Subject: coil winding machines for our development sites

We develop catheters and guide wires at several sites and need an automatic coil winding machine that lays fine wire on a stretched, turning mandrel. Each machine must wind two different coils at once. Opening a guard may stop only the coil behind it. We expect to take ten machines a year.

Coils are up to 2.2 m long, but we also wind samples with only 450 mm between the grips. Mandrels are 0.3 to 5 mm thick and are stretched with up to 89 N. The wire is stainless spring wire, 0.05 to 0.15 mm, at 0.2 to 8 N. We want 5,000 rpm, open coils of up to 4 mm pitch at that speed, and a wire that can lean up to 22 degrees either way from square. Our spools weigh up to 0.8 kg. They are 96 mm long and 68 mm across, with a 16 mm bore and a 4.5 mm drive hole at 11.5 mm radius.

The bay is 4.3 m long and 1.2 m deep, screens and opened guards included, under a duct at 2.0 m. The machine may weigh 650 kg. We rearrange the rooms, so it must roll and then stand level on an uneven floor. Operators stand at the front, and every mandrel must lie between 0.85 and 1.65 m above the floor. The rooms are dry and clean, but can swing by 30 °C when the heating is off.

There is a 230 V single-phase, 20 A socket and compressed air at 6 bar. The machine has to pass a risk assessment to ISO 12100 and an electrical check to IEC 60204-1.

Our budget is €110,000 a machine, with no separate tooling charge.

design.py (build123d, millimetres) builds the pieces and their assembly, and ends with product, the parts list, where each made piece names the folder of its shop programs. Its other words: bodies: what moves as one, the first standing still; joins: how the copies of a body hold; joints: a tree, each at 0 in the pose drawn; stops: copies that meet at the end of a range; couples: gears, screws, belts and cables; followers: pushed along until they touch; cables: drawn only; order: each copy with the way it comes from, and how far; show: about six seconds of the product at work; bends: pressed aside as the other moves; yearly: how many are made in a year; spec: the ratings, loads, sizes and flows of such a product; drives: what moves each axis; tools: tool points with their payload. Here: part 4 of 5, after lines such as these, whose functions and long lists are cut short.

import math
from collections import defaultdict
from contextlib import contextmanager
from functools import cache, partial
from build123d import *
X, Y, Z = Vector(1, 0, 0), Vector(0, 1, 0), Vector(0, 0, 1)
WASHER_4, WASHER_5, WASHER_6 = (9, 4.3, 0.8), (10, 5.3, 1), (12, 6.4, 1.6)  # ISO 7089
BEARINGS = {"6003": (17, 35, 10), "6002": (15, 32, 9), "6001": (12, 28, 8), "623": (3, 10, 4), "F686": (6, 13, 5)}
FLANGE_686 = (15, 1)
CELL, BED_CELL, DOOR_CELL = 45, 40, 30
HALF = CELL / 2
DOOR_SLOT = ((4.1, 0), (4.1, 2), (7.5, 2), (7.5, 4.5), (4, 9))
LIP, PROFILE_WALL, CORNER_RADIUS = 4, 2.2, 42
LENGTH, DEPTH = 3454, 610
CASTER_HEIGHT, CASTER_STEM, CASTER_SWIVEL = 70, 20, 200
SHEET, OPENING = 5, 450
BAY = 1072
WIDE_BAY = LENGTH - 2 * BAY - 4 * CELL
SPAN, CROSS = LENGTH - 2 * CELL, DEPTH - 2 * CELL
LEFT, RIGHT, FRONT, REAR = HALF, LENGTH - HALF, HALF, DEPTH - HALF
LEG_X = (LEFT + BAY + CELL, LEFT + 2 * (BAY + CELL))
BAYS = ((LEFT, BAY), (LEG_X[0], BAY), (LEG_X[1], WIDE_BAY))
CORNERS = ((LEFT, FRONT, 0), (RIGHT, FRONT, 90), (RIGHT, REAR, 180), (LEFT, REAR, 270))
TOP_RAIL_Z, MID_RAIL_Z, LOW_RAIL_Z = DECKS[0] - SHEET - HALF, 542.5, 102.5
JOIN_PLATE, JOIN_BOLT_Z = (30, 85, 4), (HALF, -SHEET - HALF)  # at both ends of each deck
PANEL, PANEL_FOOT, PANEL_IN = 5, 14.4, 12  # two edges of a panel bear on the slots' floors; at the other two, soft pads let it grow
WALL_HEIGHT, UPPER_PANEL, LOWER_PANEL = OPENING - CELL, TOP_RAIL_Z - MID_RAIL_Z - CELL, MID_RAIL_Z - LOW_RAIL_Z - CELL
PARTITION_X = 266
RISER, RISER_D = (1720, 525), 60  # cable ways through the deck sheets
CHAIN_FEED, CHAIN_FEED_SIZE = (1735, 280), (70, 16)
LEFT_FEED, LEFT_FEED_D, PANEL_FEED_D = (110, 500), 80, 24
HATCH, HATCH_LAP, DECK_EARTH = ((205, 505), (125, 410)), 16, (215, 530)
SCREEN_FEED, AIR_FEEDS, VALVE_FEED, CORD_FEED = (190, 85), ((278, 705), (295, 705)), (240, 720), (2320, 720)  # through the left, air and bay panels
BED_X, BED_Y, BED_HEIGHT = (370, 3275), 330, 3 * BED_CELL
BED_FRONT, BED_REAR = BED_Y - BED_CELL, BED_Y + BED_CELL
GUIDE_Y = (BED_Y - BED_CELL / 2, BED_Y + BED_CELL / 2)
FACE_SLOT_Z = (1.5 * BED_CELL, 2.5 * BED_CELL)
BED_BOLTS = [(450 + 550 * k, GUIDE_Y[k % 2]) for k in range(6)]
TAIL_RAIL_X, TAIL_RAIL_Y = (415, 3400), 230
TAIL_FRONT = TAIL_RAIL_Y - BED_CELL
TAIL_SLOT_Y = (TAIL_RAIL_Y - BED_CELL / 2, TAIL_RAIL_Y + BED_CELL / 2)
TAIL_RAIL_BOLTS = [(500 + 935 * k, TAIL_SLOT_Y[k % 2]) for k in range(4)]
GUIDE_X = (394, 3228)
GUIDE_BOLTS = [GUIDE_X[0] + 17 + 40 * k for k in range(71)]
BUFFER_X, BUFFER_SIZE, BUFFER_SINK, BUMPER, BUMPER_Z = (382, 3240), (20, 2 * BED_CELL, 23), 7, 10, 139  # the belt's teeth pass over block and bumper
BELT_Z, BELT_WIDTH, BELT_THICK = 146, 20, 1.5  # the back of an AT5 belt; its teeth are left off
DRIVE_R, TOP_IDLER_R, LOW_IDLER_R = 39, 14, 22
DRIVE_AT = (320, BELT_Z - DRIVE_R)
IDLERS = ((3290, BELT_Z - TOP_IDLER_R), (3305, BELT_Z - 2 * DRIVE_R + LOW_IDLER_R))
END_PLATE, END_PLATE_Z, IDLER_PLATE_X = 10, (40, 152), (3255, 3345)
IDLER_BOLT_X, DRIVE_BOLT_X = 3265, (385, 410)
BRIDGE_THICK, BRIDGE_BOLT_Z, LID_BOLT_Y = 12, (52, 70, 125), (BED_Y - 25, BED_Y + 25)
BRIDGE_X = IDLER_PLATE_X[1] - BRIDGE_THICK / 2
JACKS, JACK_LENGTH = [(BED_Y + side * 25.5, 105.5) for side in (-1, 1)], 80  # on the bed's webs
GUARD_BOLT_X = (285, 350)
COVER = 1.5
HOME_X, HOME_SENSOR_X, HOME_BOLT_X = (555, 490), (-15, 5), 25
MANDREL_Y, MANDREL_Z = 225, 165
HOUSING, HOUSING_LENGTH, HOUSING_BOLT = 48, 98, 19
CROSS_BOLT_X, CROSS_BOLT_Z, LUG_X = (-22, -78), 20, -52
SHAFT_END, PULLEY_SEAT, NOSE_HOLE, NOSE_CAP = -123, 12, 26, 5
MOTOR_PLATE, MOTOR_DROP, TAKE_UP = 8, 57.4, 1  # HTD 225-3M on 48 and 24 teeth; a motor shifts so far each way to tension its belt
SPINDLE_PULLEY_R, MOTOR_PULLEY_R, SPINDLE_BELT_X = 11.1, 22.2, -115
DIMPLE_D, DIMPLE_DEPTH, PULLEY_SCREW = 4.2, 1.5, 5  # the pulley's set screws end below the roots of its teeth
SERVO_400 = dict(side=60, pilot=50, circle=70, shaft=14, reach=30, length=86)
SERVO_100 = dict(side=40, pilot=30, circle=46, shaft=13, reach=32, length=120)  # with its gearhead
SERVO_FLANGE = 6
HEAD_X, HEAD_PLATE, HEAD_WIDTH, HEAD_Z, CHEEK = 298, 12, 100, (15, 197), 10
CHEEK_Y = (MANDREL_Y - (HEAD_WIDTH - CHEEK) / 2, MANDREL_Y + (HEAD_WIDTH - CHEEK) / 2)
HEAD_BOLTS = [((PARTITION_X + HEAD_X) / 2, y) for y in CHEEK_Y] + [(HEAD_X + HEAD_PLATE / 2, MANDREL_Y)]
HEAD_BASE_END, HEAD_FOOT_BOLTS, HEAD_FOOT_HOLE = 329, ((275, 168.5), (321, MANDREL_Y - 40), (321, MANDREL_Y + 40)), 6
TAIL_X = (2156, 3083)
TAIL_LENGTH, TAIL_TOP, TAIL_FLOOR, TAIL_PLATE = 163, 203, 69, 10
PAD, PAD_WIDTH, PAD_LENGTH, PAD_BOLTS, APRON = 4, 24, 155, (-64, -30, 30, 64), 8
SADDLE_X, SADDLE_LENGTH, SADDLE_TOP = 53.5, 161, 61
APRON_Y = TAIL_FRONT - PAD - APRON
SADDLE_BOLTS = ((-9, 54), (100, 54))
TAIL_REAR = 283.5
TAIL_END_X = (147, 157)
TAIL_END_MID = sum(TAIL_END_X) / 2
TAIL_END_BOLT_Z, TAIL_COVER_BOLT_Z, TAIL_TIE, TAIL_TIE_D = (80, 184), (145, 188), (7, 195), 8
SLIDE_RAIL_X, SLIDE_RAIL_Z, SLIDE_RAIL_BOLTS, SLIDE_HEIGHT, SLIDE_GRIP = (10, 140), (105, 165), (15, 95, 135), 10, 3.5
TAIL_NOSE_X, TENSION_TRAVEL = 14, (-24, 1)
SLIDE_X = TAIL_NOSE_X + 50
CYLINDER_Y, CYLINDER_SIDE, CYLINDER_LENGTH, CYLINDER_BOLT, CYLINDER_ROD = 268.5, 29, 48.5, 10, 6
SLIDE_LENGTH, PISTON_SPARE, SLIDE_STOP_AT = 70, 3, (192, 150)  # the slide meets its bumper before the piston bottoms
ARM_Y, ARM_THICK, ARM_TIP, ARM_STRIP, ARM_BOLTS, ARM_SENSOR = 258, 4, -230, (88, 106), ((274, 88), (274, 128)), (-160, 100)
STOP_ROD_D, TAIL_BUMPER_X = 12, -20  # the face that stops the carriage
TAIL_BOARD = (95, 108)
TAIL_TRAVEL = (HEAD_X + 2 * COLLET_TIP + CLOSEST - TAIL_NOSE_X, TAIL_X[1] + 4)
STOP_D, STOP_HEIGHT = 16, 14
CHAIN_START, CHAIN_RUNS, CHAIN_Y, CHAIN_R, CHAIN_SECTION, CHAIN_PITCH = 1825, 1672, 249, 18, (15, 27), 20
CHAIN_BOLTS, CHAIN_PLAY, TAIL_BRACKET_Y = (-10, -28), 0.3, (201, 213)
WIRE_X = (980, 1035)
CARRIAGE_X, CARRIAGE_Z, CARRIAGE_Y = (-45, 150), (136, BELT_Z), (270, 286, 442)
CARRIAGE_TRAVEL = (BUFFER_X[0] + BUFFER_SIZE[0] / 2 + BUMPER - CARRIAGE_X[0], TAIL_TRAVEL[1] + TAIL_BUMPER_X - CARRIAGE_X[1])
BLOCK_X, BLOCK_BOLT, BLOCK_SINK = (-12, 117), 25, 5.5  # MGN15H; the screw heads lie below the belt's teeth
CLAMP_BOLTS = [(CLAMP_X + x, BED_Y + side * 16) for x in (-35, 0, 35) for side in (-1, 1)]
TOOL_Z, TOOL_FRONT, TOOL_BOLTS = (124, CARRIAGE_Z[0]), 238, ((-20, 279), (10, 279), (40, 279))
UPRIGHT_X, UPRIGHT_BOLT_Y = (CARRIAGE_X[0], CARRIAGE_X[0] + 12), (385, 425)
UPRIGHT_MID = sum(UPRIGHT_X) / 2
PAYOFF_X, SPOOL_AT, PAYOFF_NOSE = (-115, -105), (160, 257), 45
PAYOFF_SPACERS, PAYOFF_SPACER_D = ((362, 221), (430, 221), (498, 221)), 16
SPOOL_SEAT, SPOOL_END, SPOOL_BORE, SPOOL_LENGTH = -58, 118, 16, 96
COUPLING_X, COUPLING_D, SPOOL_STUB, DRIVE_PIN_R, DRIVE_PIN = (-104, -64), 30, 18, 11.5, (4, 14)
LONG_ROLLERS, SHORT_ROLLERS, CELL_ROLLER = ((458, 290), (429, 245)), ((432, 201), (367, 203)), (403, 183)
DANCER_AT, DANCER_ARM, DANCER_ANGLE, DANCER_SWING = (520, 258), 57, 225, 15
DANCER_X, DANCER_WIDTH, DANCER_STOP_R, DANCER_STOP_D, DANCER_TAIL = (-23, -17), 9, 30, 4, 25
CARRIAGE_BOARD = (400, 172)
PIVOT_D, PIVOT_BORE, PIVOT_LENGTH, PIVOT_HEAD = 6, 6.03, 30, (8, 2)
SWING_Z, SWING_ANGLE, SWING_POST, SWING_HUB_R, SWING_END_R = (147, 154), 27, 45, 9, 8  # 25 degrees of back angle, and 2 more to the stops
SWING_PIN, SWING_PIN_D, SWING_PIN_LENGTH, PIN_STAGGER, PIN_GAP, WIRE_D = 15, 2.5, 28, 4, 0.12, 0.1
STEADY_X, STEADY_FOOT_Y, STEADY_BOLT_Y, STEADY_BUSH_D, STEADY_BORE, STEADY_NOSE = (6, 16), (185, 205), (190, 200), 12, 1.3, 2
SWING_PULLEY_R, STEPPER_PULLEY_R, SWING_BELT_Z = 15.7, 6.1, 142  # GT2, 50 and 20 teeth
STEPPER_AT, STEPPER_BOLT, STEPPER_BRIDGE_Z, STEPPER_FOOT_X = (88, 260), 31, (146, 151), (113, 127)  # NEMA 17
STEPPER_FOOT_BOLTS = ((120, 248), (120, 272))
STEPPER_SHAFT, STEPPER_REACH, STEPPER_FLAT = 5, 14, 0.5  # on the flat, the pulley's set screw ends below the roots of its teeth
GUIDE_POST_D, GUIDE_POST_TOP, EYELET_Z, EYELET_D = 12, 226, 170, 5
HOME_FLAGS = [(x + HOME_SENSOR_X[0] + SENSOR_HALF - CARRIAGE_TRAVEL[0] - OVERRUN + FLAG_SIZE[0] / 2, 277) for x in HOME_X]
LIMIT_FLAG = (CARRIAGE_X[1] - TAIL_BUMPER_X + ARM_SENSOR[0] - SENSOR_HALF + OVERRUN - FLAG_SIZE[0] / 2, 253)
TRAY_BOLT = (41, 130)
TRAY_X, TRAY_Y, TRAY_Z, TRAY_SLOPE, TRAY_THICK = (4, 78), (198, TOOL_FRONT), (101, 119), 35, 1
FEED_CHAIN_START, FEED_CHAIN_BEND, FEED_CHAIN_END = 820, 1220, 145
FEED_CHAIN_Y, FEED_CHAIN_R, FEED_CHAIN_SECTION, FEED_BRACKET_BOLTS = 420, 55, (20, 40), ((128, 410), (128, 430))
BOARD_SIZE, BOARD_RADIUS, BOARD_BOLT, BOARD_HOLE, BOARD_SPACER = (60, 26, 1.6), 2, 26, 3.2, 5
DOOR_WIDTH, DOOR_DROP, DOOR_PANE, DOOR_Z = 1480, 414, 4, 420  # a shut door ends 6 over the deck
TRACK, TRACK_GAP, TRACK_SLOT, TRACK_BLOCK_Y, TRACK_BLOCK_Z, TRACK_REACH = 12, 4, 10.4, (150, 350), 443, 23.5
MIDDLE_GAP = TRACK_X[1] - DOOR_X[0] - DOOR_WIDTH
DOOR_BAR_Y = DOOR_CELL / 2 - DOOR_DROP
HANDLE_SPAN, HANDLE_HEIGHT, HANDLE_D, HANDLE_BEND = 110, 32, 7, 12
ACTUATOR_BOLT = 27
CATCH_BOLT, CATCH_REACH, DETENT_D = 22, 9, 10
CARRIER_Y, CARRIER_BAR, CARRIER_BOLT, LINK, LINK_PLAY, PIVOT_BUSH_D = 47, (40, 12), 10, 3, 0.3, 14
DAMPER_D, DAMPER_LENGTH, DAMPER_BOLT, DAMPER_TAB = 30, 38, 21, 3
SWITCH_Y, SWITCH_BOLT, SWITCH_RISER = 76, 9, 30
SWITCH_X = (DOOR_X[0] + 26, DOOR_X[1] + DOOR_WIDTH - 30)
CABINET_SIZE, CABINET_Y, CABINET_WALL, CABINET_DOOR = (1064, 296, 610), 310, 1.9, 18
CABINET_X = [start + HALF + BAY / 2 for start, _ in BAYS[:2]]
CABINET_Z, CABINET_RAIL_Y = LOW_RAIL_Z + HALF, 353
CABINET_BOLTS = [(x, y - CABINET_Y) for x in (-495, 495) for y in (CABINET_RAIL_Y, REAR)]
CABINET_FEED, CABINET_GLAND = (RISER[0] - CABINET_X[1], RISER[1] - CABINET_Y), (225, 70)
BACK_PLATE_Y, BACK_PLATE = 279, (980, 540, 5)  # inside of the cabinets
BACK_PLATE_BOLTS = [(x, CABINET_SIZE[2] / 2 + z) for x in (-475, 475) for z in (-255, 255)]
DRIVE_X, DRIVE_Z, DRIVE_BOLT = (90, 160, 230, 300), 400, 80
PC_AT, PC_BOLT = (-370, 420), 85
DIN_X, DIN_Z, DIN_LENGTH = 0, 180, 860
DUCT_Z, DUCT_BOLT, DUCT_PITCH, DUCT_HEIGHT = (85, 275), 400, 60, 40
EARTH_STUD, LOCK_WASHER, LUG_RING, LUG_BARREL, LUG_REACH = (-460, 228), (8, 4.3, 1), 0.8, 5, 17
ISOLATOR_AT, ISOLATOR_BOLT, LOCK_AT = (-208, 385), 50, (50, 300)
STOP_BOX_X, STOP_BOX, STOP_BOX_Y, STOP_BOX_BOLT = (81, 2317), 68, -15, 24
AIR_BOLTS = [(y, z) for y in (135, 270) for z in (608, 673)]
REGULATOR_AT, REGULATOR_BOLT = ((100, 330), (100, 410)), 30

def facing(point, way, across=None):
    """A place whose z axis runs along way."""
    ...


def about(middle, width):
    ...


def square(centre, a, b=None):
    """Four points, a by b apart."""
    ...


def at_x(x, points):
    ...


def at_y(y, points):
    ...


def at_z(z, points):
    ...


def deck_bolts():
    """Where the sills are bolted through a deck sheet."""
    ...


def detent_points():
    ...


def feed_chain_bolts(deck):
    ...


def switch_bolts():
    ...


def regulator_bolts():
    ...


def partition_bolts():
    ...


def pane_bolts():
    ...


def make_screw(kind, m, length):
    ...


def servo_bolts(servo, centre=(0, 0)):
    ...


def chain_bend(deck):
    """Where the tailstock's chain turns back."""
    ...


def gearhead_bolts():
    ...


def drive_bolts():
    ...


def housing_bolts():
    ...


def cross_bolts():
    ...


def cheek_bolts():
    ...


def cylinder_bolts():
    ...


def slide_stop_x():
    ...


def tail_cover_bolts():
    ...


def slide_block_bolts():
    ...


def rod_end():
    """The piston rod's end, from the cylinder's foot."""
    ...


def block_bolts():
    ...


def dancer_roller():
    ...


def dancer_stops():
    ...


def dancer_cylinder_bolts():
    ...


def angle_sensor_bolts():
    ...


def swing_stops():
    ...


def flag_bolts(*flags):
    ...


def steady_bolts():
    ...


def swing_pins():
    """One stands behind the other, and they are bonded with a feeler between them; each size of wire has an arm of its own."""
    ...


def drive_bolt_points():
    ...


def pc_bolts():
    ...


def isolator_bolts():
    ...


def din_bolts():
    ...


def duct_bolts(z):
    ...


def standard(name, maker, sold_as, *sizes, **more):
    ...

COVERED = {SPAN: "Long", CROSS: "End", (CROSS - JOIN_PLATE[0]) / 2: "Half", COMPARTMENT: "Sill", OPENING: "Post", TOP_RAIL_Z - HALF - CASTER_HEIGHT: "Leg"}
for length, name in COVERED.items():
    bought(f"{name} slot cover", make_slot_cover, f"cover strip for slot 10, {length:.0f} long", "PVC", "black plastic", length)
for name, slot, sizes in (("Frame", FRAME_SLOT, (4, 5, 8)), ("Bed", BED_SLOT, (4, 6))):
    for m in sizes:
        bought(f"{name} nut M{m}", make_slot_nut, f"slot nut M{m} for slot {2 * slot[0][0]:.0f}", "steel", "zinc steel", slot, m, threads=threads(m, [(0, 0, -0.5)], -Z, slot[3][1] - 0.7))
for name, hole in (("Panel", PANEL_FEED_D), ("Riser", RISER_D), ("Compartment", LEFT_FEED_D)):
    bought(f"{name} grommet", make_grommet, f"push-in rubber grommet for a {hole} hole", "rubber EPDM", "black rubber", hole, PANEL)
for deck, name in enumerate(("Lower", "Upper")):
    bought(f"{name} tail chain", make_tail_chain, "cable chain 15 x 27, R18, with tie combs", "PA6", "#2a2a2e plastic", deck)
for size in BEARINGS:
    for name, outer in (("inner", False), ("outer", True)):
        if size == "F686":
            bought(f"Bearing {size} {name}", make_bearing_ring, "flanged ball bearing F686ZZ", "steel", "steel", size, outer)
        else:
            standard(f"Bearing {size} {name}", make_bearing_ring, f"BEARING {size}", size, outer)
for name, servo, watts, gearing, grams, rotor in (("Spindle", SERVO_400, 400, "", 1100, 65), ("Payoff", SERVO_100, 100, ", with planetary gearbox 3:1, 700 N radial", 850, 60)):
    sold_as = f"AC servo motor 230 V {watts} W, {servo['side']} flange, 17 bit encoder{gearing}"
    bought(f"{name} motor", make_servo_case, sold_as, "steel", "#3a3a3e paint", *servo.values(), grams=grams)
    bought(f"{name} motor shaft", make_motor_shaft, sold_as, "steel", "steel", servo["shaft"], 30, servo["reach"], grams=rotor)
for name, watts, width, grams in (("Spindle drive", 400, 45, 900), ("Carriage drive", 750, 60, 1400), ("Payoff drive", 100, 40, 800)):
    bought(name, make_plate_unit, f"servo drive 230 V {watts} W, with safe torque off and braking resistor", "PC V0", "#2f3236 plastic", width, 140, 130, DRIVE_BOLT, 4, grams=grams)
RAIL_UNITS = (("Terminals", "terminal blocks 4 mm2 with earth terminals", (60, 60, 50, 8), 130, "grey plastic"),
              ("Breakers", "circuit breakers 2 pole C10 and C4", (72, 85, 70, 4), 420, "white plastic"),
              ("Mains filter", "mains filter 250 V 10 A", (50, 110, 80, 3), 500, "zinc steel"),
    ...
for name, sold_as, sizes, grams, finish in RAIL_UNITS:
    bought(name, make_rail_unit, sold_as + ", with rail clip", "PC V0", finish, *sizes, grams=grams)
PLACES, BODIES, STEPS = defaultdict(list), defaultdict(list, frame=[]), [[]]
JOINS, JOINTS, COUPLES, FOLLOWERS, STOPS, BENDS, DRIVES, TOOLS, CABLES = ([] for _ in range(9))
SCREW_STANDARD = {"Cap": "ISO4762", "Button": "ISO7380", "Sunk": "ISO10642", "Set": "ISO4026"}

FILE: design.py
DECK_NAMES = ("lower", "upper")
RAIL_SIZES = {piece: sizes for piece, _, sizes, _, _ in RAIL_UNITS}
RAIL_X = {piece: DIN_X - DIN_LENGTH / 2 + 40 + sum(wide + 14 for wide, *_ in list(RAIL_SIZES.values())[:k]) + RAIL_SIZES[piece][0] / 2 for k, piece in enumerate(RAIL_SIZES)}


def listed(vector):
    return [round(v, 4) for v in vector]


class Site:
    """A frame of reference on one body of the machine. Points and ways are given in that frame."""

    def __init__(self, frame=Location(), body="frame"):
        self.frame, self.body, self.turn = frame, body, Location((0, 0, 0), frame.orientation)

    def at(self, place=Location(), body=None):
        return Site(self.frame * place, body or self.body)

    def point(self, point):
        return listed((self.frame * Pos(*point)).position)

    def way(self, way):
        return listed((self.turn * Pos(*way)).position)

    def run(self, *points):
        """Corners of a cable's way."""
        return [(self.body, Vector(self.point(point))) for point in points]

    def add(self, piece, place=Location(), body=None):
        PLACES[piece].append(self.frame * place)
        BODIES[body or self.body].append(copy := f"{piece}-{len(PLACES[piece])}")
        return copy

    def put(self, copies, way=None, travel=30):
        STEPS[-1].append({"put": copies, **({"from": self.way(way), "travel": round(travel)} if way else {})})
        return copies

    def from_front(self):
        """What was put last is brought to the start of its way from the front of the machine."""
        step = STEPS[-1][-1]
        step["path"] = [listed(Vector(step.pop("from")) * step.pop("travel")), [0, -DEPTH, 0]]

    def fit(self, piece, way=None, place=Location(), travel=30):
        return self.put([self.add(piece, place)], way, travel)[0]

    def fit_all(self, piece, way, places, travel=30):
        return self.put([self.add(piece, place) for place in places], way, travel)

    def fit_unit(self, fixed, moving, body, way, place, travel=40):
        return self.put([self.add(fixed, place), self.add(moving, place, body)], way, travel)

    def thread(self, piece, place):
        # The endless belts are slid on together with their pulleys
        STEPS[-1].append({"put": [belt := self.add(piece, place)], "in_place": "threaded"})
        return belt

    @contextmanager
    def aside(self, way=None, travel=50):
        """What is fitted meanwhile is built on the bench, and then comes in as one."""
        STEPS.append([])
        yield
        steps = STEPS.pop()
        name = steps[0]["put"][0] + " group" if "put" in steps[0] else steps[0]["group"] + " set"
        STEPS[-1].append({"group": name, "steps": steps})
        self.put(["@" + name], way, travel)

    def screws(self, kind, m, length, points, into, travel=0):
        standard(piece := f"{kind} screw M{m}x{length}", make_screw, f"{SCREW_STANDARD[kind]} M{m}x{length}", kind, m, length)
        return self.fit_all(piece, -into, [facing(p, -into) for p in points], travel or length + 2)

    def slot_nuts(self, nuts, along, end):
        """Slides nuts (piece, point, outward) in from the profile's end, which lies along that way at end."""
        if nuts:
            copies = [self.add(piece, facing(point, out, along)) for piece, point, out in nuts]
            self.put(copies, along, max(abs((Vector(point) - Vector(end)).dot(along)) for _, point, _ in nuts) + 12)

    def bearing(self, size, place, inner, outer, way, travel):
        return self.put([self.add(f"Bearing {size} inner", place, inner), self.add(f"Bearing {size} outer", place, outer)], way, travel)

    def joint(self, name, kind, point, axis, **more):
        """A joint on this site's body, which moves the body of its own name."""
        JOINTS.append({"name": name, "type": kind, "on": self.body, "moves": name, "at": self.point(point), "axis": self.way(axis), **more})
        return JOINTS[-1]


def join(how, *pairs):
    JOINS.extend([a, b, how] for a, b in pairs)


def fit_grommet(site, size, host, point, out):
    join("press", (site.fit(f"{size} grommet", out, facing(point, out), 12), host))


def fit_earth(site, place):
    """A lug under a screw of its own, on bare metal."""
    earth = site.at(place)
    earth.fit("Earth lock washer", Z)
    earth.fit("Earth lug", Z, Pos(0, 0, LOCK_WASHER[2]))
    earth.screws("Button", 4, 8, [(0, 0, LOCK_WASHER[2] + LUG_RING)], -Z)


def fit_guide(site, rail, rail_places, screws, block, block_places, body, way, travel):
    """Ball guides: the rails are screwed down, and then the blocks are run on from the end."""
    site.fit_all(rail, -screws[-1], rail_places)
    site.screws(*screws)
    site.at(body=body).fit_all(block, way, block_places, travel)


def join_nut(x, z):
    """For the joining plate, in the outer slot of the end rail at x."""
    out = X if x == RIGHT else -X
    return [("Frame nut M8", tuple(Vector(x, DEPTH / 2, z) + out * HALF), out)]


def member(site, piece, start, along, across, length, way=None, travel=60, cover=None, nuts=(), rows=(0,), ends=(0, 1), gap=0):
    """A profile with its nuts, its slot cover, and a barrel nut and T-bolt at its ends; the barrels lie along across, and the cover leaves gap free in its middle."""
    start, side = Vector(start), along.cross(across)
    mouths = [(start + along * length * end + side * row, -along if end else along) for end in ends for row in rows]
    with site.aside(way, travel):
        site.fit(piece, None, facing(start, along, across))
        site.slot_nuts(nuts, -along, start)
        site.fit_all("Barrel nut", across, [facing(point, inward, across) for point, inward in mouths], 40)
        for point, inward in mouths:
            site.fit("T-bolt", -inward, facing(point, inward, across), 36)
        strip = (length - gap) / 2 if gap else length
        for row in rows if cover else ():
            for shift, out in ((0, -along), (length - strip, along))[:1 + bool(gap)]:
                site.fit(f"{COVERED[strip]} slot cover", out, facing(start + along * shift + side * row + cover * HALF, along, cover.cross(along)), strip + 5)


def deck_nuts(z):
    """The nuts in the top slots of the front, rear, left and right rails that carry a deck sheet."""
    along, across = deck_bolts()
    nuts = [("Frame nut M8", (x, y, z), Z) for x, y in along + across]
    return [[nut for nut in nuts if nut[1][axis] == value] for axis, value in ((1, FRONT), (1, REAR), (0, LEFT), (0, RIGHT))]


def end_panel_place(x, z):
    return facing((x, CELL, z), X, Y)


def long_panel_place(x, y, z):
    return facing((x, y, z), -Y, X)


def fit_panel(site, piece, place, width, height, way, travel):
    with site.aside(way, travel):
        panel = site.fit(piece, None, place)
        pads = site.at(place).fit_all("Panel pad", Z, [Pos(width / 2, height), Pos(width, height / 2) * Rot(0, 0, -90)], 10)
    join("glue", *[(pad, panel) for pad in pads])
    return panel


def fit_base(site):
    front, rear, left, right = deck_nuts(TOP_RAIL_Z + HALF)
    leg_length, from_ends = TOP_RAIL_Z - HALF - CASTER_HEIGHT, ((LEG_X[0], -X, LEG_X[0]), (LEG_X[1], X, LENGTH - LEG_X[1]))
    member(site, "Long rail", (CELL, REAR, TOP_RAIL_Z), X, Y, SPAN, nuts=rear)
    for x, way, travel in from_ends:
        member(site, "Cross rail", (x, CELL, TOP_RAIL_Z), Y, Z, CROSS, way, travel)
    member(site, "Long rail", (CELL, FRONT, TOP_RAIL_Z), X, Y, SPAN, -X, LENGTH - LEG_X[0], -Y, front)
    for x, way, travel in from_ends:
        for y, cover in ((FRONT, -Y), (REAR, None)):
            member(site, "Leg", (x, y, CASTER_HEIGHT), Z, Y, leg_length, way, travel, cover, ends=(1,))
    for x, way, end in zip(STOP_BOX_X, (-X, X), (CELL, LENGTH - CELL)):
        site.slot_nuts([("Frame nut M5", (u, FRONT, TOP_RAIL_Z - HALF), -Z) for u in about(x, 2 * STOP_BOX_BOLT)], way, (end, 0, 0))
    site.fit_all("Corner leg", -Z, [Pos(x, y, CASTER_HEIGHT) * Rot(0, 0, turn) for x, y, turn in CORNERS], 60)
    for x, cover, nuts, panel in ((LEFT, None, left, "Air panel"), (RIGHT, X, right, "Upper end panel")):
        member(site, "Cross rail", (x, CELL, TOP_RAIL_Z), Y, -X, CROSS, Z, 60, cover, nuts + join_nut(x, TOP_RAIL_Z), gap=JOIN_PLATE[0])
        fit_panel(site, panel, end_panel_place(x, MID_RAIL_Z + HALF), CROSS, UPPER_PANEL, -Z, TOP_RAIL_Z)
        member(site, "Cross rail", (x, CELL, MID_RAIL_Z), Y, -X, CROSS, -Z, MID_RAIL_Z, cover)
        fit_panel(site, "Lower end panel", end_panel_place(x, LOW_RAIL_Z + HALF + CELL), CROSS, LOWER_PANEL - CELL, -Z, MID_RAIL_Z)
    for panel, z, height in (("Upper bay panel", MID_RAIL_Z, UPPER_PANEL), ("Lower bay panel", LOW_RAIL_Z, LOWER_PANEL)):
        fit_panel(site, panel, long_panel_place(LEG_X[1] + HALF, REAR, z + HALF), WIDE_BAY, height, -Z, TOP_RAIL_Z)
        member(site, "Wide bay rail", (LEG_X[1] + HALF, REAR, z), X, Y, WIDE_BAY, -Z, z)
    fit_grommet(site, "Panel", "Upper bay panel-1", (CORD_FEED[0], REAR + PANEL / 2, CORD_FEED[1]), Y)

    def cabinet_rail(bay, y, across, way, travel):
        """The heads of its T-bolts lie across the slots that take them: upright in the cross rails, level in the legs."""
        nuts = [("Frame nut M8", (CABINET_X[bay] + x, y, CABINET_Z), Z) for x, _ in CABINET_BOLTS[::2]]
        member(site, "Bay rail", (BAYS[bay][0] + HALF, y, LOW_RAIL_Z), X, across, BAY, way, travel, nuts=nuts)

    with site.aside(-Z, 120):
        member(site, "Deep rail", (LEFT, CELL, LOW_RAIL_Z + HALF), Y, X, CROSS, rows=(-HALF, HALF))
        for bay, x in enumerate(LEG_X):
            cabinet_rail(bay, CABINET_RAIL_Y, Z, Y, DEPTH - CABINET_RAIL_Y)
            member(site, "Cross rail", (x, CELL, LOW_RAIL_Z), Y, X, CROSS, -Y, DEPTH - CABINET_RAIL_Y)
    member(site, "Deep rail", (RIGHT, CELL, LOW_RAIL_Z + HALF), Y, -X, CROSS, -Z, 120, X, rows=(-HALF, HALF))
    for bay in range(2):
        cabinet_rail(bay, REAR, Y, -Z, 70)
    for x in (LEFT, *LEG_X, RIGHT):
        for y in (FRONT, REAR):
            caster = Pos(x, y, 0) * Rot(0, 0, CASTER_SWIVEL)
            site.put([site.add("Caster " + part, caster) for part in ("swivel", "housing", "thumbwheel", "foot")], -Z)
    site.fit("Air unit", -X, Pos(LEFT - PANEL / 2, 0, 0))
    site.screws("Button", 4, 12, at_x(LEFT + PANEL / 2, AIR_BOLTS), -X, 90)
    site.from_front()


def fit_cabinet(site, deck):
    """Each cabinet runs one deck; the second also takes the mains in."""
    width, depth, height = CABINET_SIZE
    with site.aside(-Y, DEPTH + 20):
        cabinet = site.fit("Cabinet")
        join("press", (site.fit("Cabinet grommet", Z, Pos(*CABINET_FEED, height), 12), cabinet))
    site.screws("Button", 8, 12, at_z(CABINET_WALL, CABINET_BOLTS), -Z, 60)
    site.from_front()
    join("clamp", (site.fit(("Blanking plug", "Mains gland")[deck], X, facing((width / 2, *CABINET_GLAND), X), 90), cabinet))
    site.from_front()
    with site.aside(-Y, depth):
        site.fit("Back plate")
        plate = site.at(Pos(0, BACK_PLATE_Y, 0))
        rail = plate.fit("Top-hat rail", -Y, Pos(DIN_X, 0, DIN_Z))
        plate.screws("Button", 4, 6, at_y(-1, din_bolts()), Y)
        fit_earth(plate, facing((EARTH_STUD[0], 0, EARTH_STUD[1]), -Y, X))
        units = [(piece, x, DRIVE_Z) for piece, x in zip(("Spindle drive", "Spindle drive", "Carriage drive", "Payoff drive"), DRIVE_X)]
        units += [("Computer", *PC_AT)] + [("Wire duct", 0, z) for z in DUCT_Z] + [("Isolator", *ISOLATOR_AT)] * deck
        plate.put([plate.add(piece, Pos(x, 0, z)) for piece, x, z in units], -Y)
        plate.screws("Button", 4, 8, at_y(-2, drive_bolt_points() + pc_bolts() + duct_bolts(DUCT_Z[0]) + duct_bolts(DUCT_Z[1]) + isolator_bolts() * deck), Y)
        clipped = [plate.add(piece, Pos(x, 0, DIN_Z)) for piece, x in RAIL_X.items()]
        join("clamp", *[(unit, rail) for unit in plate.put(clipped, -Y)])
    site.screws("Button", 6, 12, at_y(BACK_PLATE_Y, BACK_PLATE_BOLTS), Y)
    site.put([site.add(("Cabinet door", "Isolator door")[deck], Pos(-width / 4, 0, 0)), site.add("Cabinet door", Pos(width / 4, 0, 0))], -Y)
    site.fit("Cabinet lock", -Y, facing(((1, -1)[deck] * LOCK_AT[0], 0, LOCK_AT[1]), -Y, X))
    if deck:
        for piece in ("Isolator dial", "Isolator handle"):
            site.fit(piece, -Y, facing((ISOLATOR_AT[0], 0, ISOLATOR_AT[1]), -Y, X))


def fit_cartridge(site, name):
    """A spindle with its belt and motor, without the cap over its nose bearings."""
    spindle, rotor, on_axis = site.at(body=name), name + " motor", facing((0, 0, 0), X)
    width, motor_at = BEARINGS["6003"][2], (-HOUSING_LENGTH, 0, -MOTOR_DROP)
    housing = site.fit("Spindle housing")
    with site.aside(X, 130):
        shaft = spindle.fit("Spindle shaft", None, on_axis)
        rings = [site.bearing("6003", facing((-width * k, 0, 0), X), name, site.body, -X, 130) for k in (1, 2)]
        spindle.fit("Spindle locknut", -X, on_axis, 110)
        rings.append(site.bearing("6002", facing((-HOUSING_LENGTH, 0, 0), X), name, site.body, -X, 40))
    join("press", *[(inner, shaft) for inner, _ in rings], *[(outer, housing) for _, outer in rings[:2]])
    site.fit("Motor plate", -X)
    site.screws("Button", 4, 16, at_x(-HOUSING_LENGTH - MOTOR_PLATE, housing_bolts()), X)
    motor = site.fit_unit("Spindle motor", "Spindle motor shaft", rotor, X, facing(motor_at, -X, -Y))
    site.screws("Cap", 4, 12, at_x(SERVO_FLANGE - HOUSING_LENGTH, servo_bolts(SERVO_400, motor_at[1:])), -X)
    pulley = spindle.at(facing((SPINDLE_BELT_X, 0, 0), X))
    small = pulley.fit("Spindle pulley", -Z)
    for side in (-1, 1):
        pulley.screws("Set", 4, PULLEY_SCREW, [(0, side * (PULLEY_SEAT / 2 - DIMPLE_DEPTH + PULLEY_SCREW), 0)], -Y * side)
    large = site.at(body=rotor).fit("Motor pulley", -X, facing((SPINDLE_BELT_X, 0, -MOTOR_DROP), X))
    join("clamp", (large, motor[1]))
    belt = site.thread("Spindle belt", facing((SPINDLE_BELT_X, 0, 0), X, Y))
    for joint, point in ((name, (0, 0, 0)), (rotor, motor_at)):
        site.joint(joint, "hinge", point, X)["axis"] = listed(X)
    COUPLES.append({"follows": rotor, "drive": name, "between": [large, small], "belt": belt})
    DRIVES.append({"joint": name, "by": motor, "rated": 0.62, "peak": 1.85, "speed": 36000})  # 1.27 N m at 3000 rpm, stepped up 1:2


def fit_collet(site, name):
    for piece in ("Collet", "Collet nut"):
        site.at(body=name).fit(piece, X, facing((0, 0, 0), X), 35)


def fit_headstock(site, level):
    nose = site.at(Pos(HEAD_X, MANDREL_Y, MANDREL_Z))
    with site.aside(Z):
        site.fit("Head plate")
        with site.aside(-X):
            fit_cartridge(nose, f"{level} head spindle")
        site.fit_all("Head cheek", -X, [Pos(0, y, 0) for y in CHEEK_Y])
        site.screws("Cap", 4, 16, at_x(HEAD_X + HEAD_PLATE - 4.5, square((MANDREL_Y, MANDREL_Z), 2 * HOUSING_BOLT) + cheek_bolts()), -X)
        fit_collet(nose, f"{level} head spindle")
        site.fit("Head base", -Z)
        site.screws("Sunk", 5, 25, at_z(0, HEAD_BOLTS), Z)
    site.fit_all("Washer M5", Z, [Pos(*point) for point in at_z(HEAD_Z[0], HEAD_FOOT_BOLTS)], 5)
    site.screws("Button", 5, 20, at_z(HEAD_Z[0] + WASHER_5[2], HEAD_FOOT_BOLTS), -Z)


def fit_board(site, place):
    board = site.at(place)
    board.fit_all("Board spacer", Z, [Pos(x, 0, 0) for x in about(0, 2 * BOARD_BOLT)], 10)
    board.fit("Amplifier board", Z, Pos(0, 0, BOARD_SPACER), 10)
    board.screws("Cap", 3, 10, [(x, 0, BOARD_SPACER + BOARD_SIZE[2]) for x in about(0, 2 * BOARD_BOLT)], -Z)


def fit_stop_rod(site, piece, x, point, way, screw):
    """A rod on the tailstock's end, with a bumper on its tip at x."""
    with site.aside(way, 60):
        site.fit(piece, None, facing((x, *point), X))
        bumper = site.fit("Bumper", -X, facing((x, *point), -X), 12)
    site.screws("Button", 4, screw, [(TAIL_END_X[1], *point)], -X)
    return bumper

def fit_tailstock(deck_site, deck, rail):
    """Gives the bumper that stops the carriage."""
    level = DECK_NAMES[deck]
    name, slide_name, spindle = f"{level} tailstock", f"{level} tension", f"{level} tail spindle"
    site = deck_site.at(Pos(TAIL_X[deck], 0, 0), name)
    slide, front = site.at(body=slide_name), APRON_Y - TAIL_PLATE
    nose = slide.at(Pos(TAIL_NOSE_X, MANDREL_Y, MANDREL_Z) * Rot(0, 0, 180))
    with site.aside(X, TAIL_RAIL_X[1] - TAIL_X[deck] + 40):
        saddle = site.fit("Saddle")
        site.fit("Slide pad", -Z, Pos(SADDLE_X, TAIL_SLOT_Y[0], BED_CELL))
        site.screws("Button", 4, 25, [(SADDLE_X + x, TAIL_SLOT_Y[0], SADDLE_TOP) for x in PAD_BOLTS[1:3]], -Z)
        site.fit("Slide pad", Y, side := facing((SADDLE_X, TAIL_FRONT, BED_CELL / 2), -Y, X))
        site.screws("Button", 4, 16, [(SADDLE_X + x, APRON_Y, BED_CELL / 2) for x in PAD_BOLTS], Y)
        site.fit("Clamp lever", -Y, facing((SADDLE_X, APRON_Y, BED_CELL / 2), -Y, X) * Rot(0, 0, 190))
        nut = site.fit("Clamp nut", Y, side, 10)
    travel = [end - TAIL_X[deck] for end in TAIL_TRAVEL]
    for end, shift, side in zip(TAIL_TRAVEL, travel, (-1, 1)):
        point = (end + SADDLE_X + side * (SADDLE_LENGTH + STOP_D) / 2, TAIL_SLOT_Y[0], BED_CELL)
        deck_site.slot_nuts([("Bed nut M6", point, Z)], X * side, (TAIL_RAIL_X[side > 0], 0, 0))
        STOPS.append({"joint": name, "at": shift, "between": [saddle, deck_site.fit("Tail stop", -Y if side < 0 else X, Pos(*point), 30)]})
        deck_site.screws("Cap", 6, 25, [Vector(point) + Z * STOP_HEIGHT], -Z)
    with site.aside(-Y, 130):
        site.fit("Tail plate")
        for z in SLIDE_RAIL_Z:
            site.put([site.add("Slide rail", facing((SLIDE_RAIL_X[0], APRON_Y, z), Y, X)), slide.add("Slide block", facing((SLIDE_X, APRON_Y, z), Y, X))], Y)
        site.screws("Cap", 3, 8, [(x, APRON_Y + 3, z) for x in SLIDE_RAIL_BOLTS for z in SLIDE_RAIL_Z], -Y)
        slide_plate = slide.fit("Slide plate", Y)
        slide.screws("Cap", 3, 6, at_y(APRON_Y + SLIDE_HEIGHT + SLIDE_GRIP, slide_block_bolts()), -Y)
        with site.aside(Y, 90):
            fit_cartridge(nose, spindle)
            nose.fit("Nose cap", X, travel=42)
            nose.screws("Cap", 4, 12, at_x(NOSE_CAP, housing_bolts()), -X)
            fit_collet(nose, spindle)
        nose.screws("Cap", 4, 60, at_y(-HOUSING / 2, cross_bolts()), Y)
        with site.aside(Y, 110):
            site.fit("Tail end")
            site.fit("Limit arm", -X)
            site.screws("Button", 4, 12, at_x(TAIL_END_X[0] - ARM_THICK, ARM_BOLTS[:1]), X)
            bumper = fit_stop_rod(site, "Carriage stop rod", TAIL_BUMPER_X + BUMPER, ARM_BOLTS[1], -X, 25)
            site.fit("Tail chain bracket", -Z)
            site.screws("Button", 4, 10, [(TAIL_END_MID, y, TAIL_FLOOR - 3) for y in TAIL_BRACKET_Y], Z)
            cylinder = site.fit_unit("Tension cylinder", "Tension rod", slide_name, -X, facing((TAIL_END_X[0], CYLINDER_Y, MANDREL_Z), -X, Z))
            site.screws("Cap", 3, 12, at_x(TAIL_END_X[1] - 3.5, cylinder_bolts()), -X)
            slide.fit("Mandrel load cell", -X, facing((TAIL_END_X[0] - rod_end(), CYLINDER_Y, MANDREL_Z), -X))
            slide.fit("Tension lug", -X, Pos(TAIL_NOSE_X - LUG_X, 0, 0))
        slide.screws("Cap", 4, 35, [(TAIL_NOSE_X - LUG_X, MANDREL_Y + HOUSING / 2 + 28, z) for z in about(MANDREL_Z, 2 * CROSS_BOLT_Z)], -Y)
        STOPS.append({"joint": slide_name, "at": TENSION_TRAVEL[1], "between": [slide_plate, fit_stop_rod(site, "Slide stop rod", slide_stop_x(), SLIDE_STOP_AT, Z, 20)]})
        site.fit("Tail tie", Y, facing((TAIL_TIE[0], APRON_Y, TAIL_TIE[1]), Y))
        site.screws("Sunk", 4, 20, at_y(front, [TAIL_TIE] + [(TAIL_END_MID, z) for z in TAIL_END_BOLT_Z]), Y)
        fit_board(site, facing((TAIL_BOARD[0], ARM_Y + ARM_THICK, TAIL_BOARD[1]), Y, X))
        sensor = site.at(facing((ARM_SENSOR[0], ARM_Y, ARM_SENSOR[1]), -Y, -Z))
        sensor.fit("Limit sensor", Z)
        sensor.screws("Cap", 3, 12, [(0, 0, 9)], -Z)
        site.fit("Tail cover", Y, travel=110)
        site.screws("Button", 4, 8, at_y(TAIL_REAR + COVER, tail_cover_bolts()), -Y)
    site.screws("Button", 5, 20, at_y(front, SADDLE_BOLTS), Y)
    deck_site.joint(name, "slide", (TAIL_X[deck] + SADDLE_X, TAIL_SLOT_Y[0], BED_CELL), X, range=travel, holds_by=[nut, rail],
                    after={f"{level} carriage": CARRIAGE_TRAVEL[0] + 1 - WIRE_X[deck]})
    site.joint(slide_name, "slide", (SLIDE_X, APRON_Y + 5, SLIDE_RAIL_Z[1]), X, range=list(TENSION_TRAVEL))
    DRIVES.append({"joint": slide_name, "by": cylinder, "rated": 89, "peak": 95, "speed": 50})  # 173 mm2 on the rod's side gives 95 N at 5.5 bar
    return bumper


def fit_bed(site, deck, carriage):
    """The bed with its guides, buffers and belt drive; gives the drive's copies and the left bumper. The right buffer only keeps the blocks on their rails."""
    level, start = DECK_NAMES[deck], (BED_X[0], 0, 0)
    site.fit("Bed", None, facing((BED_X[0], BED_Y, BED_HEIGHT / 2), X, Y))
    site.slot_nuts([("Bed nut M6", (x, y, 0), -Z) for x, y in BED_BOLTS] + [("Bed nut M6", (x, BED_REAR, z), Y) for x, z in drive_bolts()]
                   + [("Bed nut M4", (HOME_X[deck] + HOME_BOLT_X, BED_FRONT, FACE_SLOT_Z[1]), -Y)], -X, start)
    faces = [[(IDLER_BOLT_X, BED_Y + side * BED_CELL, z) for z in FACE_SLOT_Z] for side in (-1, 1)]
    site.slot_nuts([("Bed nut M6", point, Y * side) for side, points in zip((-1, 1), faces) for point in points], X, (BED_X[1], 0, 0))
    site.fit_all("Nut bar", X, [Pos(0, y, BED_HEIGHT - LIP) for y in GUIDE_Y], BED_X[1] - BED_X[0])
    # The front rail is set to a straightedge, and the rear one to a gauge that runs on the front one.
    fit_guide(site, "Guide rail", [Pos(GUIDE_X[0], y, BED_HEIGHT) for y in GUIDE_Y], ("Cap", 3, 14, [(x, y, BED_HEIGHT + 5.5) for x in GUIDE_BOLTS for y in GUIDE_Y], -Z),
              "Guide block", [Pos(WIRE_X[deck] + x, y, BED_HEIGHT) for x in BLOCK_X for y in GUIDE_Y], carriage, -X, WIRE_X[deck] + CARRIAGE_X[1] - BED_X[0])
    site.fit_all("Buffer block", Z, [Pos(x, BED_Y, BED_HEIGHT) for x in BUFFER_X])
    site.screws("Cap", 5, 25, [(x, y, BED_HEIGHT + BUFFER_SIZE[2] - BUFFER_SINK) for x in BUFFER_X for y in GUIDE_Y], -Z)
    bumper = site.fit("Bumper", X, facing((BUFFER_X[0] + BUFFER_SIZE[0] / 2, BED_Y, BUMPER_Z), X), 12)
    home = site.at(facing((HOME_X[deck], BED_FRONT, FACE_SLOT_Z[1]), -Y, X))
    home.fit("Home bracket", Z)
    home.screws("Button", 4, 16, [(HOME_BOLT_X, 0, 6)], -Z)
    home.fit_all("Proximity sensor", Z, [Pos(x, 0, 6) for x in HOME_SENSOR_X])
    home.screws("Cap", 3, 14, [(x, 0, 15) for x in HOME_SENSOR_X], -Z)

    drive, back = f"{level} drive pulley", BED_REAR + END_PLATE
    with site.aside(Y, 80):
        site.fit("Drive plate")
        motor = site.fit_unit("Gearmotor", "Gearmotor shaft", drive, Y, facing((DRIVE_AT[0], back, DRIVE_AT[1]), -Y, Z), 70)
        site.screws("Cap", 6, 20, at_y(BED_REAR, gearhead_bolts()), Y)
        pulley = site.at(body=drive).fit("Drive pulley", -Y, facing((DRIVE_AT[0], BED_Y, DRIVE_AT[1]), Y), 50)
    site.screws("Cap", 6, 20, at_y(back, drive_bolts()), -Y)
    join("clamp", (pulley, motor[1]))
    site.joint(drive, "hinge", (DRIVE_AT[0], BED_Y, DRIVE_AT[1]), Y)

    idlers, outers = [], []
    with site.aside(X):
        plates = [site.fit("Rear idler plate")]
        site.fit("Idler bridge", -Y)
        site.screws("Button", 5, 20, [(BRIDGE_X, back, z) for z in BRIDGE_BOLT_Z], -Y)
        for piece, (x, z) in zip(("Top idler", "Low idler"), IDLERS):
            name = f"{level} {piece.lower()}"
            with site.aside(-Y, 100):
                idlers.append((name, idler := site.at(body=name).fit(piece, None, facing((x, BED_Y, z), Y))))
                for side in (1, -1):
                    inner, outer = site.bearing("6001", facing((x, BED_Y + side * BED_CELL, z), Y * side), name, site.body, Y * side, 12)
                    join("press", (inner, idler))
                    outers.append(outer)
            site.joint(name, "hinge", (x, BED_Y, z), Y)
        plates.append(site.fit("Front idler plate", -Y))
        site.screws("Button", 5, 20, [(BRIDGE_X, BED_FRONT - END_PLATE, z) for z in BRIDGE_BOLT_Z], Y)
    join("press", *zip(outers, plates * 2))
    site.fit_all("Jack screw", X, [facing(point, X) for point in at_x(BED_X[1] + JACK_LENGTH, JACKS)], JACK_LENGTH)
    for side, points in zip((-1, 1), faces):
        site.screws("Button", 6, 20, [Vector(p) + Y * side * END_PLATE for p in points], -Y * side)
    return motor, pulley, idlers, bumper


def fit_roller(site, name, post, y, z):
    """A wire roller on its post; the post's own z is the carriage's x."""
    place, width = facing((0, y, z), X, Z), BEARINGS["623"][2]
    site.fit(post, X, place, 12)
    if (y, z) in LONG_ROLLERS:
        site.screws("Cap", 5, 20, [(PAYOFF_X[0], y, z)], X)
    if (y, z) == CELL_ROLLER:
        site.screws("Sunk", 4, 20, [(UPRIGHT_X[0], y, z)], X)
    with site.aside(X, 10):
        roller = site.at(body=name).fit("Guide roller", None, place)
        _, outer = site.bearing("623", place * Pos(0, 0, -width / 2), site.body, name, X, 10)
    join("glue", (outer, roller))
    site.screws("Cap", 3, 10, [(width / 2, y, z)], -X)
    site.joint(name, "hinge", (0, y, z), X)


def fit_pivot(site, name, plate, start, way):
    """A shaft in two flanged bearings, in a 12 mm plate whose near face lies at start."""
    start, flange = Vector(start), FLANGE_686[1]
    near, far, travel = facing(start - way * flange, way), facing(start + way * (12 + flange), -way), PIVOT_LENGTH + 2
    # The near bearing is pressed on to the shaft by its inner ring, and then into the plate by its flange.
    with site.aside(-way, travel):
        shaft = site.at(body=name).fit("Pivot shaft", None, near)
        rings = [site.bearing("F686", near, name, site.body, way, travel)]
    # The far one is pressed by both rings at once, with the shaft's head and the near flange on the anvil, so that the balls carry no press force.
    rings.append(site.bearing("F686", far, name, site.body, way, travel))
    join("press", *[(outer, plate) for _, outer in rings], *[(inner, shaft) for inner, _ in rings])
    return shaft


def fit_wire_guide(site, deck):
    """Gives the tool base. The arm is homed against a stop, which the stepper's encoder feels."""
    level = DECK_NAMES[deck]
    name, rotor = f"{level} wire angle", f"{level} angle motor"
    swing = site.at(Pos(0, MANDREL_Y, 0), name)
    base = site.fit("Tool base")
    fit_pivot(site, name, base, (0, MANDREL_Y, TOOL_Z[0]), Z)
    stops = site.fit_all("Swing stop", Z, [Pos(*point) for point in at_z(TOOL_Z[0], swing_stops())], 15)
    large = swing.fit("Swing pulley", Z, Pos(0, 0, SWING_BELT_Z))
    swing.screws("Set", 3, 6, [(0, -PIVOT_D / 2 - 6, SWING_BELT_Z)], Y, 14)
    with site.aside(Z):
        arm = swing.fit("Swing arm")
        pins = swing.fit_all("Guide pin", Z, [Pos(x, y, SWING_Z[0]) for x, y in swing_pins()], 10)
        post = swing.fit("Guide post", Z, Pos(0, SWING_POST, 0), 10)
        swing.screws("Sunk", 5, 12, [(0, SWING_POST, SWING_Z[0])], Z)
        eyelet = swing.fit("Eyelet", Y, facing((0, SWING_POST - GUIDE_POST_D / 2, EYELET_Z), Y), 15)
    swing.screws("Set", 3, 6, [(0, -SWING_HUB_R, sum(SWING_Z) / 2)], Y)
    with site.aside(Z):
        site.fit("Stepper bridge")
        motor = site.fit_unit("Angle motor", "Angle motor shaft", rotor, Z, facing((*STEPPER_AT, STEPPER_BRIDGE_Z[1]), -Z, X))
        site.screws("Sunk", 3, 8, at_z(STEPPER_BRIDGE_Z[0], square(STEPPER_AT, STEPPER_BOLT)), Z)
        small = site.at(body=rotor).fit("Angle pulley", -Z, Pos(*STEPPER_AT, SWING_BELT_Z), 15)
        site.at(body=rotor).screws("Set", 3, 3, [(STEPPER_AT[0], STEPPER_AT[1] - STEPPER_SHAFT / 2 + STEPPER_FLAT - 3, SWING_BELT_Z)], Y)
    site.fit_all("Washer M4", Z, [Pos(*point) for point in at_z(STEPPER_BRIDGE_Z[1], STEPPER_FOOT_BOLTS)], 5)
    site.screws("Button", 4, 25, at_z(STEPPER_BRIDGE_Z[1] + WASHER_4[2], STEPPER_FOOT_BOLTS), -Z)
    belt = site.thread("Swing belt", Pos(0, 0, SWING_BELT_Z))
    with site.aside(Z):
        site.fit("Mandrel steady")
        site.fit("Steady bush", X, facing((0, MANDREL_Y, MANDREL_Z), X), 16)
        site.screws("Set", 3, 6, [(sum(STEADY_X) / 2, MANDREL_Y, MANDREL_Z + STEADY_BUSH_D / 2 + 6)], -Z)
    site.screws("Cap", 4, 20, at_z(TOOL_Z[0], steady_bolts()), Z)
    flags = (LIMIT_FLAG, HOME_FLAGS[deck])
    site.fit_all("Home flag", -Z, [Pos(*point) for point in at_z(TOOL_Z[0], flags)])
    site.screws("Cap", 4, 20, at_z(TOOL_Z[0] - 11, flag_bolts(*flags)), Z)
    site.fit("Drip tray", -Z)
    site.screws("Button", 4, 8, at_y(TOOL_FRONT - TRAY_THICK, [TRAY_BOLT]), Y)
    join("glue", (eyelet, post), *[(pin, arm) for pin in pins], *[(stop, base) for stop in stops])
    STOPS.extend({"joint": name, "at": side * SWING_ANGLE, "between": [arm, stop]} for side, stop in zip((-1, 1), stops))
    site.joint(name, "hinge", (0, MANDREL_Y, SWING_BELT_Z), Z, range=[-SWING_ANGLE, SWING_ANGLE])
    site.joint(rotor, "hinge", (*STEPPER_AT, SWING_BELT_Z), Z)
    COUPLES.append({"follows": rotor, "drive": name, "between": [small, large], "belt": belt})
    DRIVES.append({"joint": name, "by": motor, "rated": 0.35, "peak": 0.48, "speed": 60})  # 0.2 N m holding, 50:20
    TOOLS.append({"on": arm, "at": swing.point((0, SWING_PIN, MANDREL_Z)), "payload_kg": 0.1})
    return base


def fit_payoff(site, deck):
    name = f"{DECK_NAMES[deck]} payoff"
    spool = site.at(facing((0, *SPOOL_AT), X, Z), name)
    site.fit("Payoff plate")
    motor = site.fit_unit("Payoff motor", "Payoff motor shaft", name, -X, facing((PAYOFF_X[0], *SPOOL_AT), X, Y))
    site.screws("Cap", 4, 16, at_x(PAYOFF_X[0] - SERVO_FLANGE, servo_bolts(SERVO_100, SPOOL_AT)), X)
    site.fit_all("Payoff spacer", X, [facing(point, X) for point in at_x(PAYOFF_X[1], PAYOFF_SPACERS)], 10)
    site.screws("Cap", 5, 20, at_x(PAYOFF_X[0], PAYOFF_SPACERS), X)
    coupling = spool.fit("Spool coupling", Z)
    shaft = spool.fit("Spool shaft", Z)
    join("clamp", (coupling, motor[1]), (coupling, shaft))
    join("glue", (spool.fit("Drive pin", Z, Pos(DRIVE_PIN_R, 0, COUPLING_X[1]), 10), shaft))
    if deck:
        spool.fit("Spool holder", Z, Pos(0, 0, -15), 140)
        spool.screws("Set", 4, 8, [(SPOOL_BORE / 2 + 8 - 0.025, 0, 11)], -X)
    else:
        spool.put([spool.add(piece, Pos(0, 0, SPOOL_SEAT)) for piece in ("Spool", "Spool wire")], Z, 180)
    join("clamp", (spool.fit("Spool collar", Z, Pos(0, 0, 30 if deck else SPOOL_SEAT + SPOOL_LENGTH), 100), shaft))
    site.joint(name, "hinge", (0, *SPOOL_AT), X)
    DRIVES.append({"joint": name, "by": motor, "rated": 0.9, "peak": 2.7, "speed": 6000})  # 0.32 N m at 3000 rpm, 3:1, 0.95
    TOOLS.append({"on": shaft, "at": site.point((-10, *SPOOL_AT)), "payload_kg": 1})


def fit_dancer(site, level, upright, shaft):
    name, piston = f"{level} dancer", f"{level} dancer piston"
    dancer, (y, z), middle = site.at(body=name), DANCER_AT, sum(DANCER_X) / 2
    stops = site.fit_all("Dancer stop", X, [facing(point, X) for point in at_x(UPRIGHT_X[0], dancer_stops())], 15)
    join("glue", *[(stop, upright) for stop in stops])
    join("glue", (dancer.fit("Magnet", -X, facing((UPRIGHT_X[0] - FLANGE_686[1] - PIVOT_HEAD[1], y, z), -X), 10), shaft))
    first, second = at_x(UPRIGHT_X[0], angle_sensor_bolts())
    site.fit("Angle sensor", -X, facing((UPRIGHT_X[0], y, z), -X, Vector(first) - Vector(second)), 10)
    site.screws("Cap", 3, 10, at_x(UPRIGHT_X[0] - 3, angle_sensor_bolts()), X)
    cylinder = site.put([site.add("Dancer cylinder"), site.add("Dancer plunger", Pos(middle, y + DANCER_TAIL, z - DANCER_WIDTH / 2), piston)], X)
    site.screws("Cap", 3, 14, at_x(UPRIGHT_X[1] + 7, dancer_cylinder_bolts()), -X)
    dancer.fit("Dancer spacer", X, facing((UPRIGHT_X[1] + FLANGE_686[1], y, z), X), 20)
    arm = dancer.fit("Dancer arm", X, travel=15)
    dancer.screws("Set", 3, 6, [(middle, y, z + 9)], -Z)
    site.joint(name, "hinge", (middle, y, z), X, range=[-DANCER_SWING, DANCER_SWING], holds_by="load")
    site.joint(piston, "slide", (middle, y + DANCER_TAIL, 230), Z, range=[-7, 7])
    FOLLOWERS.append({"joint": piston, "between": [cylinder[1], arm], "toward": 1})
    STOPS.extend({"joint": name, "at": side * DANCER_SWING, "between": [arm, stop]} for side, stop in zip((-1, 1), stops))
    fit_roller(dancer, f"{level} roller 3", "Dancer roller post", *dancer_roller())


def fit_carriage(site, deck):
    level, (low, top) = DECK_NAMES[deck], CARRIAGE_Z
    with site.aside(Z):
        plate = site.fit("Carriage plate")
        with site.aside(Z):
            upright = site.fit("Upright")
            shaft = fit_pivot(site, f"{level} dancer", upright, (UPRIGHT_X[0], *DANCER_AT), X)
        site.screws("Cap", 5, 16, [(UPRIGHT_MID, y, low + 5.5) for y in UPRIGHT_BOLT_Y], Z)
        site.fit("Carriage chain bracket", -Z)
        site.screws("Button", 4, 10, at_z(low - 2, FEED_BRACKET_BOLTS), Z)
    site.screws("Cap", 3, 8, at_z(top - BLOCK_SINK, block_bolts()), -Z)
    belt = Site(site.frame * Pos(-WIRE_X[deck], 0, 0)).thread("Carriage belt", facing((0, BED_Y, 0), -Y, X))
    clamp = site.fit("Belt clamp", Z)
    site.screws("Cap", 4, 16, at_z(top + 8, CLAMP_BOLTS), -Z)
    with site.aside(-Y, 70):
        base = fit_wire_guide(site, deck)
    site.screws("Cap", 4, 16, at_z(top - 4.5, TOOL_BOLTS), -Z)
    fit_roller(site, f"{level} roller 5", "Wire load cell", *CELL_ROLLER)
    fit_board(site, facing((UPRIGHT_X[0], *CARRIAGE_BOARD), -X, -Y))
    fit_dancer(site, level, upright, shaft)
    with site.aside(-X, 60):
        fit_payoff(site, deck)
    site.screws("Cap", 5, 20, at_x(UPRIGHT_X[1], PAYOFF_SPACERS), -X)
    for number, post, point in ((1, "Long roller post", LONG_ROLLERS[1]), (2, "Long roller post", LONG_ROLLERS[0]), (4, "Short roller post", SHORT_ROLLERS[0]),
                                (6, "Short roller post", SHORT_ROLLERS[1])):
        fit_roller(site, f"{level} roller {number}", post, *point)
    return plate, base, clamp, belt


def fit_winder(site, deck):
    """All that stands on a deck sheet."""
    level = DECK_NAMES[deck]
    carriage = f"{level} carriage"
    with site.aside(Z):
        sheet = site.fit("Deck sheet")
        fit_grommet(site, "Riser", sheet, (*RISER, 0), Z)
        fit_grommet(site, "Compartment", sheet, (*LEFT_FEED, 0), Z)
        join("press", (site.fit("Slot grommet", Z, Pos(*CHAIN_FEED, 0), 12), sheet))
        fit_earth(site, facing((*DECK_EARTH, 0), Z, -X))
        with site.aside(Z):
            motor, pulley, idlers, left_bumper = fit_bed(site, deck, carriage)
        with site.aside(Z):
            rail = site.fit("Tail rail", None, facing((TAIL_RAIL_X[0], TAIL_RAIL_Y, BED_CELL / 2), X, Y))
            site.slot_nuts([("Bed nut M6", (x, y, 0), -Z) for x, y in TAIL_RAIL_BOLTS] + [("Bed nut M4", (CHAIN_START + x, TAIL_SLOT_Y[1], BED_CELL), Z) for x in CHAIN_BOLTS], -X, (TAIL_RAIL_X[0], 0, 0))
        site.screws("Cap", 6, 16, at_z(-SHEET, BED_BOLTS + TAIL_RAIL_BOLTS), Z)
        fit_headstock(site, level)
        for x in SWITCH_X:
            site.put([site.add(piece, Pos(x, SWITCH_Y, 0)) for piece in ("Switch riser", "Switch head")], Z)
        site.screws("Button", 4, 16, at_z(-SHEET, switch_bolts()), Z)
        site.fit("Carriage chain", Y, facing((WIRE_X[deck] + FEED_CHAIN_BEND, FEED_CHAIN_Y, FEED_CHAIN_R + FEED_CHAIN_SECTION[0] / 2), -Y, X), 50)
        site.screws("Button", 5, 10, at_z(-SHEET, feed_chain_bolts(deck)), Z)
    site.fit_all("Door detent", Z, [Pos(x, y, 0) for x, y in detent_points()], 15)
    site.fit_all("Air regulator", Z, [Pos(x, y, 0) for x, y in REGULATOR_AT])
    site.screws("Button", 4, 8, at_z(3, regulator_bolts()), -Z)
    site.fit(f"{level.title()} tail chain", Z, facing((chain_bend(deck), CHAIN_Y, BED_CELL + CHAIN_SECTION[1] / 2), -Z, X), 40)
    site.screws("Button", 4, 10, [(CHAIN_START + x, TAIL_SLOT_Y[1], BED_CELL + 2) for x in CHAIN_BOLTS], -Z)
    right_bumper = fit_tailstock(site, deck, rail)
    plate, base, clamp, belt = fit_carriage(site.at(Pos(WIRE_X[deck], 0, 0), carriage), deck)
    site.fit("Idler lid", Z)
    site.screws("Button", 4, 8, [(BRIDGE_X, y, END_PLATE_Z[1] + COVER) for y in LID_BOLT_Y], -Z)
    site.fit("Drive guard", Z, travel=160)
    site.screws("Button", 4, 8, [(x, BED_REAR + END_PLATE / 2, END_PLATE_Z[1] + COVER) for x in GUARD_BOLT_X], -Z)
    site.fit("Partition", Z, Pos(PARTITION_X, 0, 0), 210)
    site.screws("Button", 4, 12, at_x(PARTITION_X - PANEL, partition_bolts()), X)
    travel = [end - WIRE_X[deck] for end in CARRIAGE_TRAVEL]
    site.joint(carriage, "slide", (WIRE_X[deck], BED_Y, CARRIAGE_Z[0]), X, range=travel, after={f"{level} tailstock": TAIL_TRAVEL[1] - TAIL_X[deck]})
    STOPS.extend({"joint": carriage, "at": end, "between": pair} for end, pair in zip(travel, ([plate, left_bumper], [base, right_bumper])))
    COUPLES.append({"follows": f"{level} drive pulley", "drive": carriage, "ratio": round(math.degrees(1 / (DRIVE_R + BELT_THICK / 2)), 3), "between": [pulley, clamp], "belt": belt})
    COUPLES.extend({"follows": name, "drive": f"{level} drive pulley", "between": [idler, pulley], "belt": belt} for name, idler in idlers)
    DRIVES.append({"joint": carriage, "by": motor, "rated": 550, "peak": 1000, "speed": 381})  # 2.4 N m x 10 x 0.92 on a 40 mm radius; the drive limits the peak to what the belt bears


def fit_door(site, carrier, side):
    """A door with its carrier. side 0 is the left door and 1 the right; the damper lies toward the middle of the machine."""
    half, stile = DOOR_CELL / 2, DOOR_DROP - DOOR_CELL / 2
    site.fit("Door top", None, facing((DOOR_CELL, 0, 0), X, Y))
    stiles, pivots = [], []
    for end, out in ((0, -X), (1, X)):
        edge, (gap, length) = Vector(end * DOOR_WIDTH, 0, 0), ((MIDDLE_GAP, 90), (TRACK_GAP, 50))[end == side]
        stiles.append(site.fit("Door stile", out, facing(edge - out * half + Y * (half - stile), Y, X)))
        link = carrier.at(facing(edge + out * LINK_PLAY, out, Y))
        link.fit("Carrier link", Z, travel=10)
        if end == side:
            site.fit("Short pivot bush", out, facing(edge, out), 10)
        else:
            site.put([link.add("Door damper", Pos(0, 0, LINK)), site.add("Door damper shaft", facing(edge, out, Y))], out, 10)
            link.screws("Button", 4, 6, [(DAMPER_BOLT, 0, LINK + DAMPER_TAB)], -Z)
        pivots += site.screws("Cap", 6, length, [edge + out * (gap - 0.3)], -out)
        if end != side:
            join("glue", (site.fit("Gap pane", out, facing(edge, out.cross(Y), out), 12), stiles[-1]))
    carrier.fit("Carrier bar", Y, Pos(0, CARRIER_Y, 0), 50)
    for x, way in ((-LINK_PLAY - LINK, X), (DOOR_WIDTH + LINK_PLAY + LINK, -X)):
        carrier.screws("Sunk", 3, 12, [(x, y, 0) for y in about(CARRIER_Y, 2 * CARRIER_BOLT)], way)
    bar = site.fit("Door bar", -Y, facing((0, DOOR_BAR_Y, 0), X, Y))
    site.fit_all("Washer", -Y, [facing((x, -DOOR_DROP, 0), -Y) for x in (half, DOOR_WIDTH - half)], 5)
    site.screws("Button", 6, 45, [(x, -DOOR_DROP - WASHER_6[2], 0) for x in (half, DOOR_WIDTH - half)], Y)
    join("press", *[(site.fit("Door cap", out, facing((x, DOOR_BAR_Y, 0), out, Y), 10), bar) for x, out in ((0, -X), (DOOR_WIDTH, X))])
    site.fit("Door pane", Z)
    site.fit_all("Pane screw", Z, [Pos(*point) for point in at_z(half + DOOR_PANE, pane_bolts())], 27)
    site.fit("Door handle", Z, Pos(DOOR_WIDTH / 2, DOOR_BAR_Y, half + DOOR_PANE))
    site.screws("Cap", 4, 30, [(x, DOOR_BAR_Y, DOOR_SLOT[-1][1] - half) for x in about(DOOR_WIDTH / 2, HANDLE_SPAN)], Z)
    actuator = ((ACTUATOR_BOLT, DOOR_WIDTH - ACTUATOR_BOLT)[side], DOOR_BAR_Y, -half)
    site.put([site.add(piece, Pos(*actuator)) for piece in ("Switch actuator", "Actuator head")], -Z)
    site.screws("Cap", 4, 35, [Vector(actuator) - Z * 12], Z)
    catch = site.fit("Door catch", -Z, facing((DOOR_WIDTH / 2, DOOR_BAR_Y, -half), -Z, X))
    site.screws("Button", 4, 25, [(x, DOOR_BAR_Y, -half - 3) for x in about(DOOR_WIDTH / 2, 2 * CATCH_BOLT)], Z)
    return stiles[0], catch, pivots
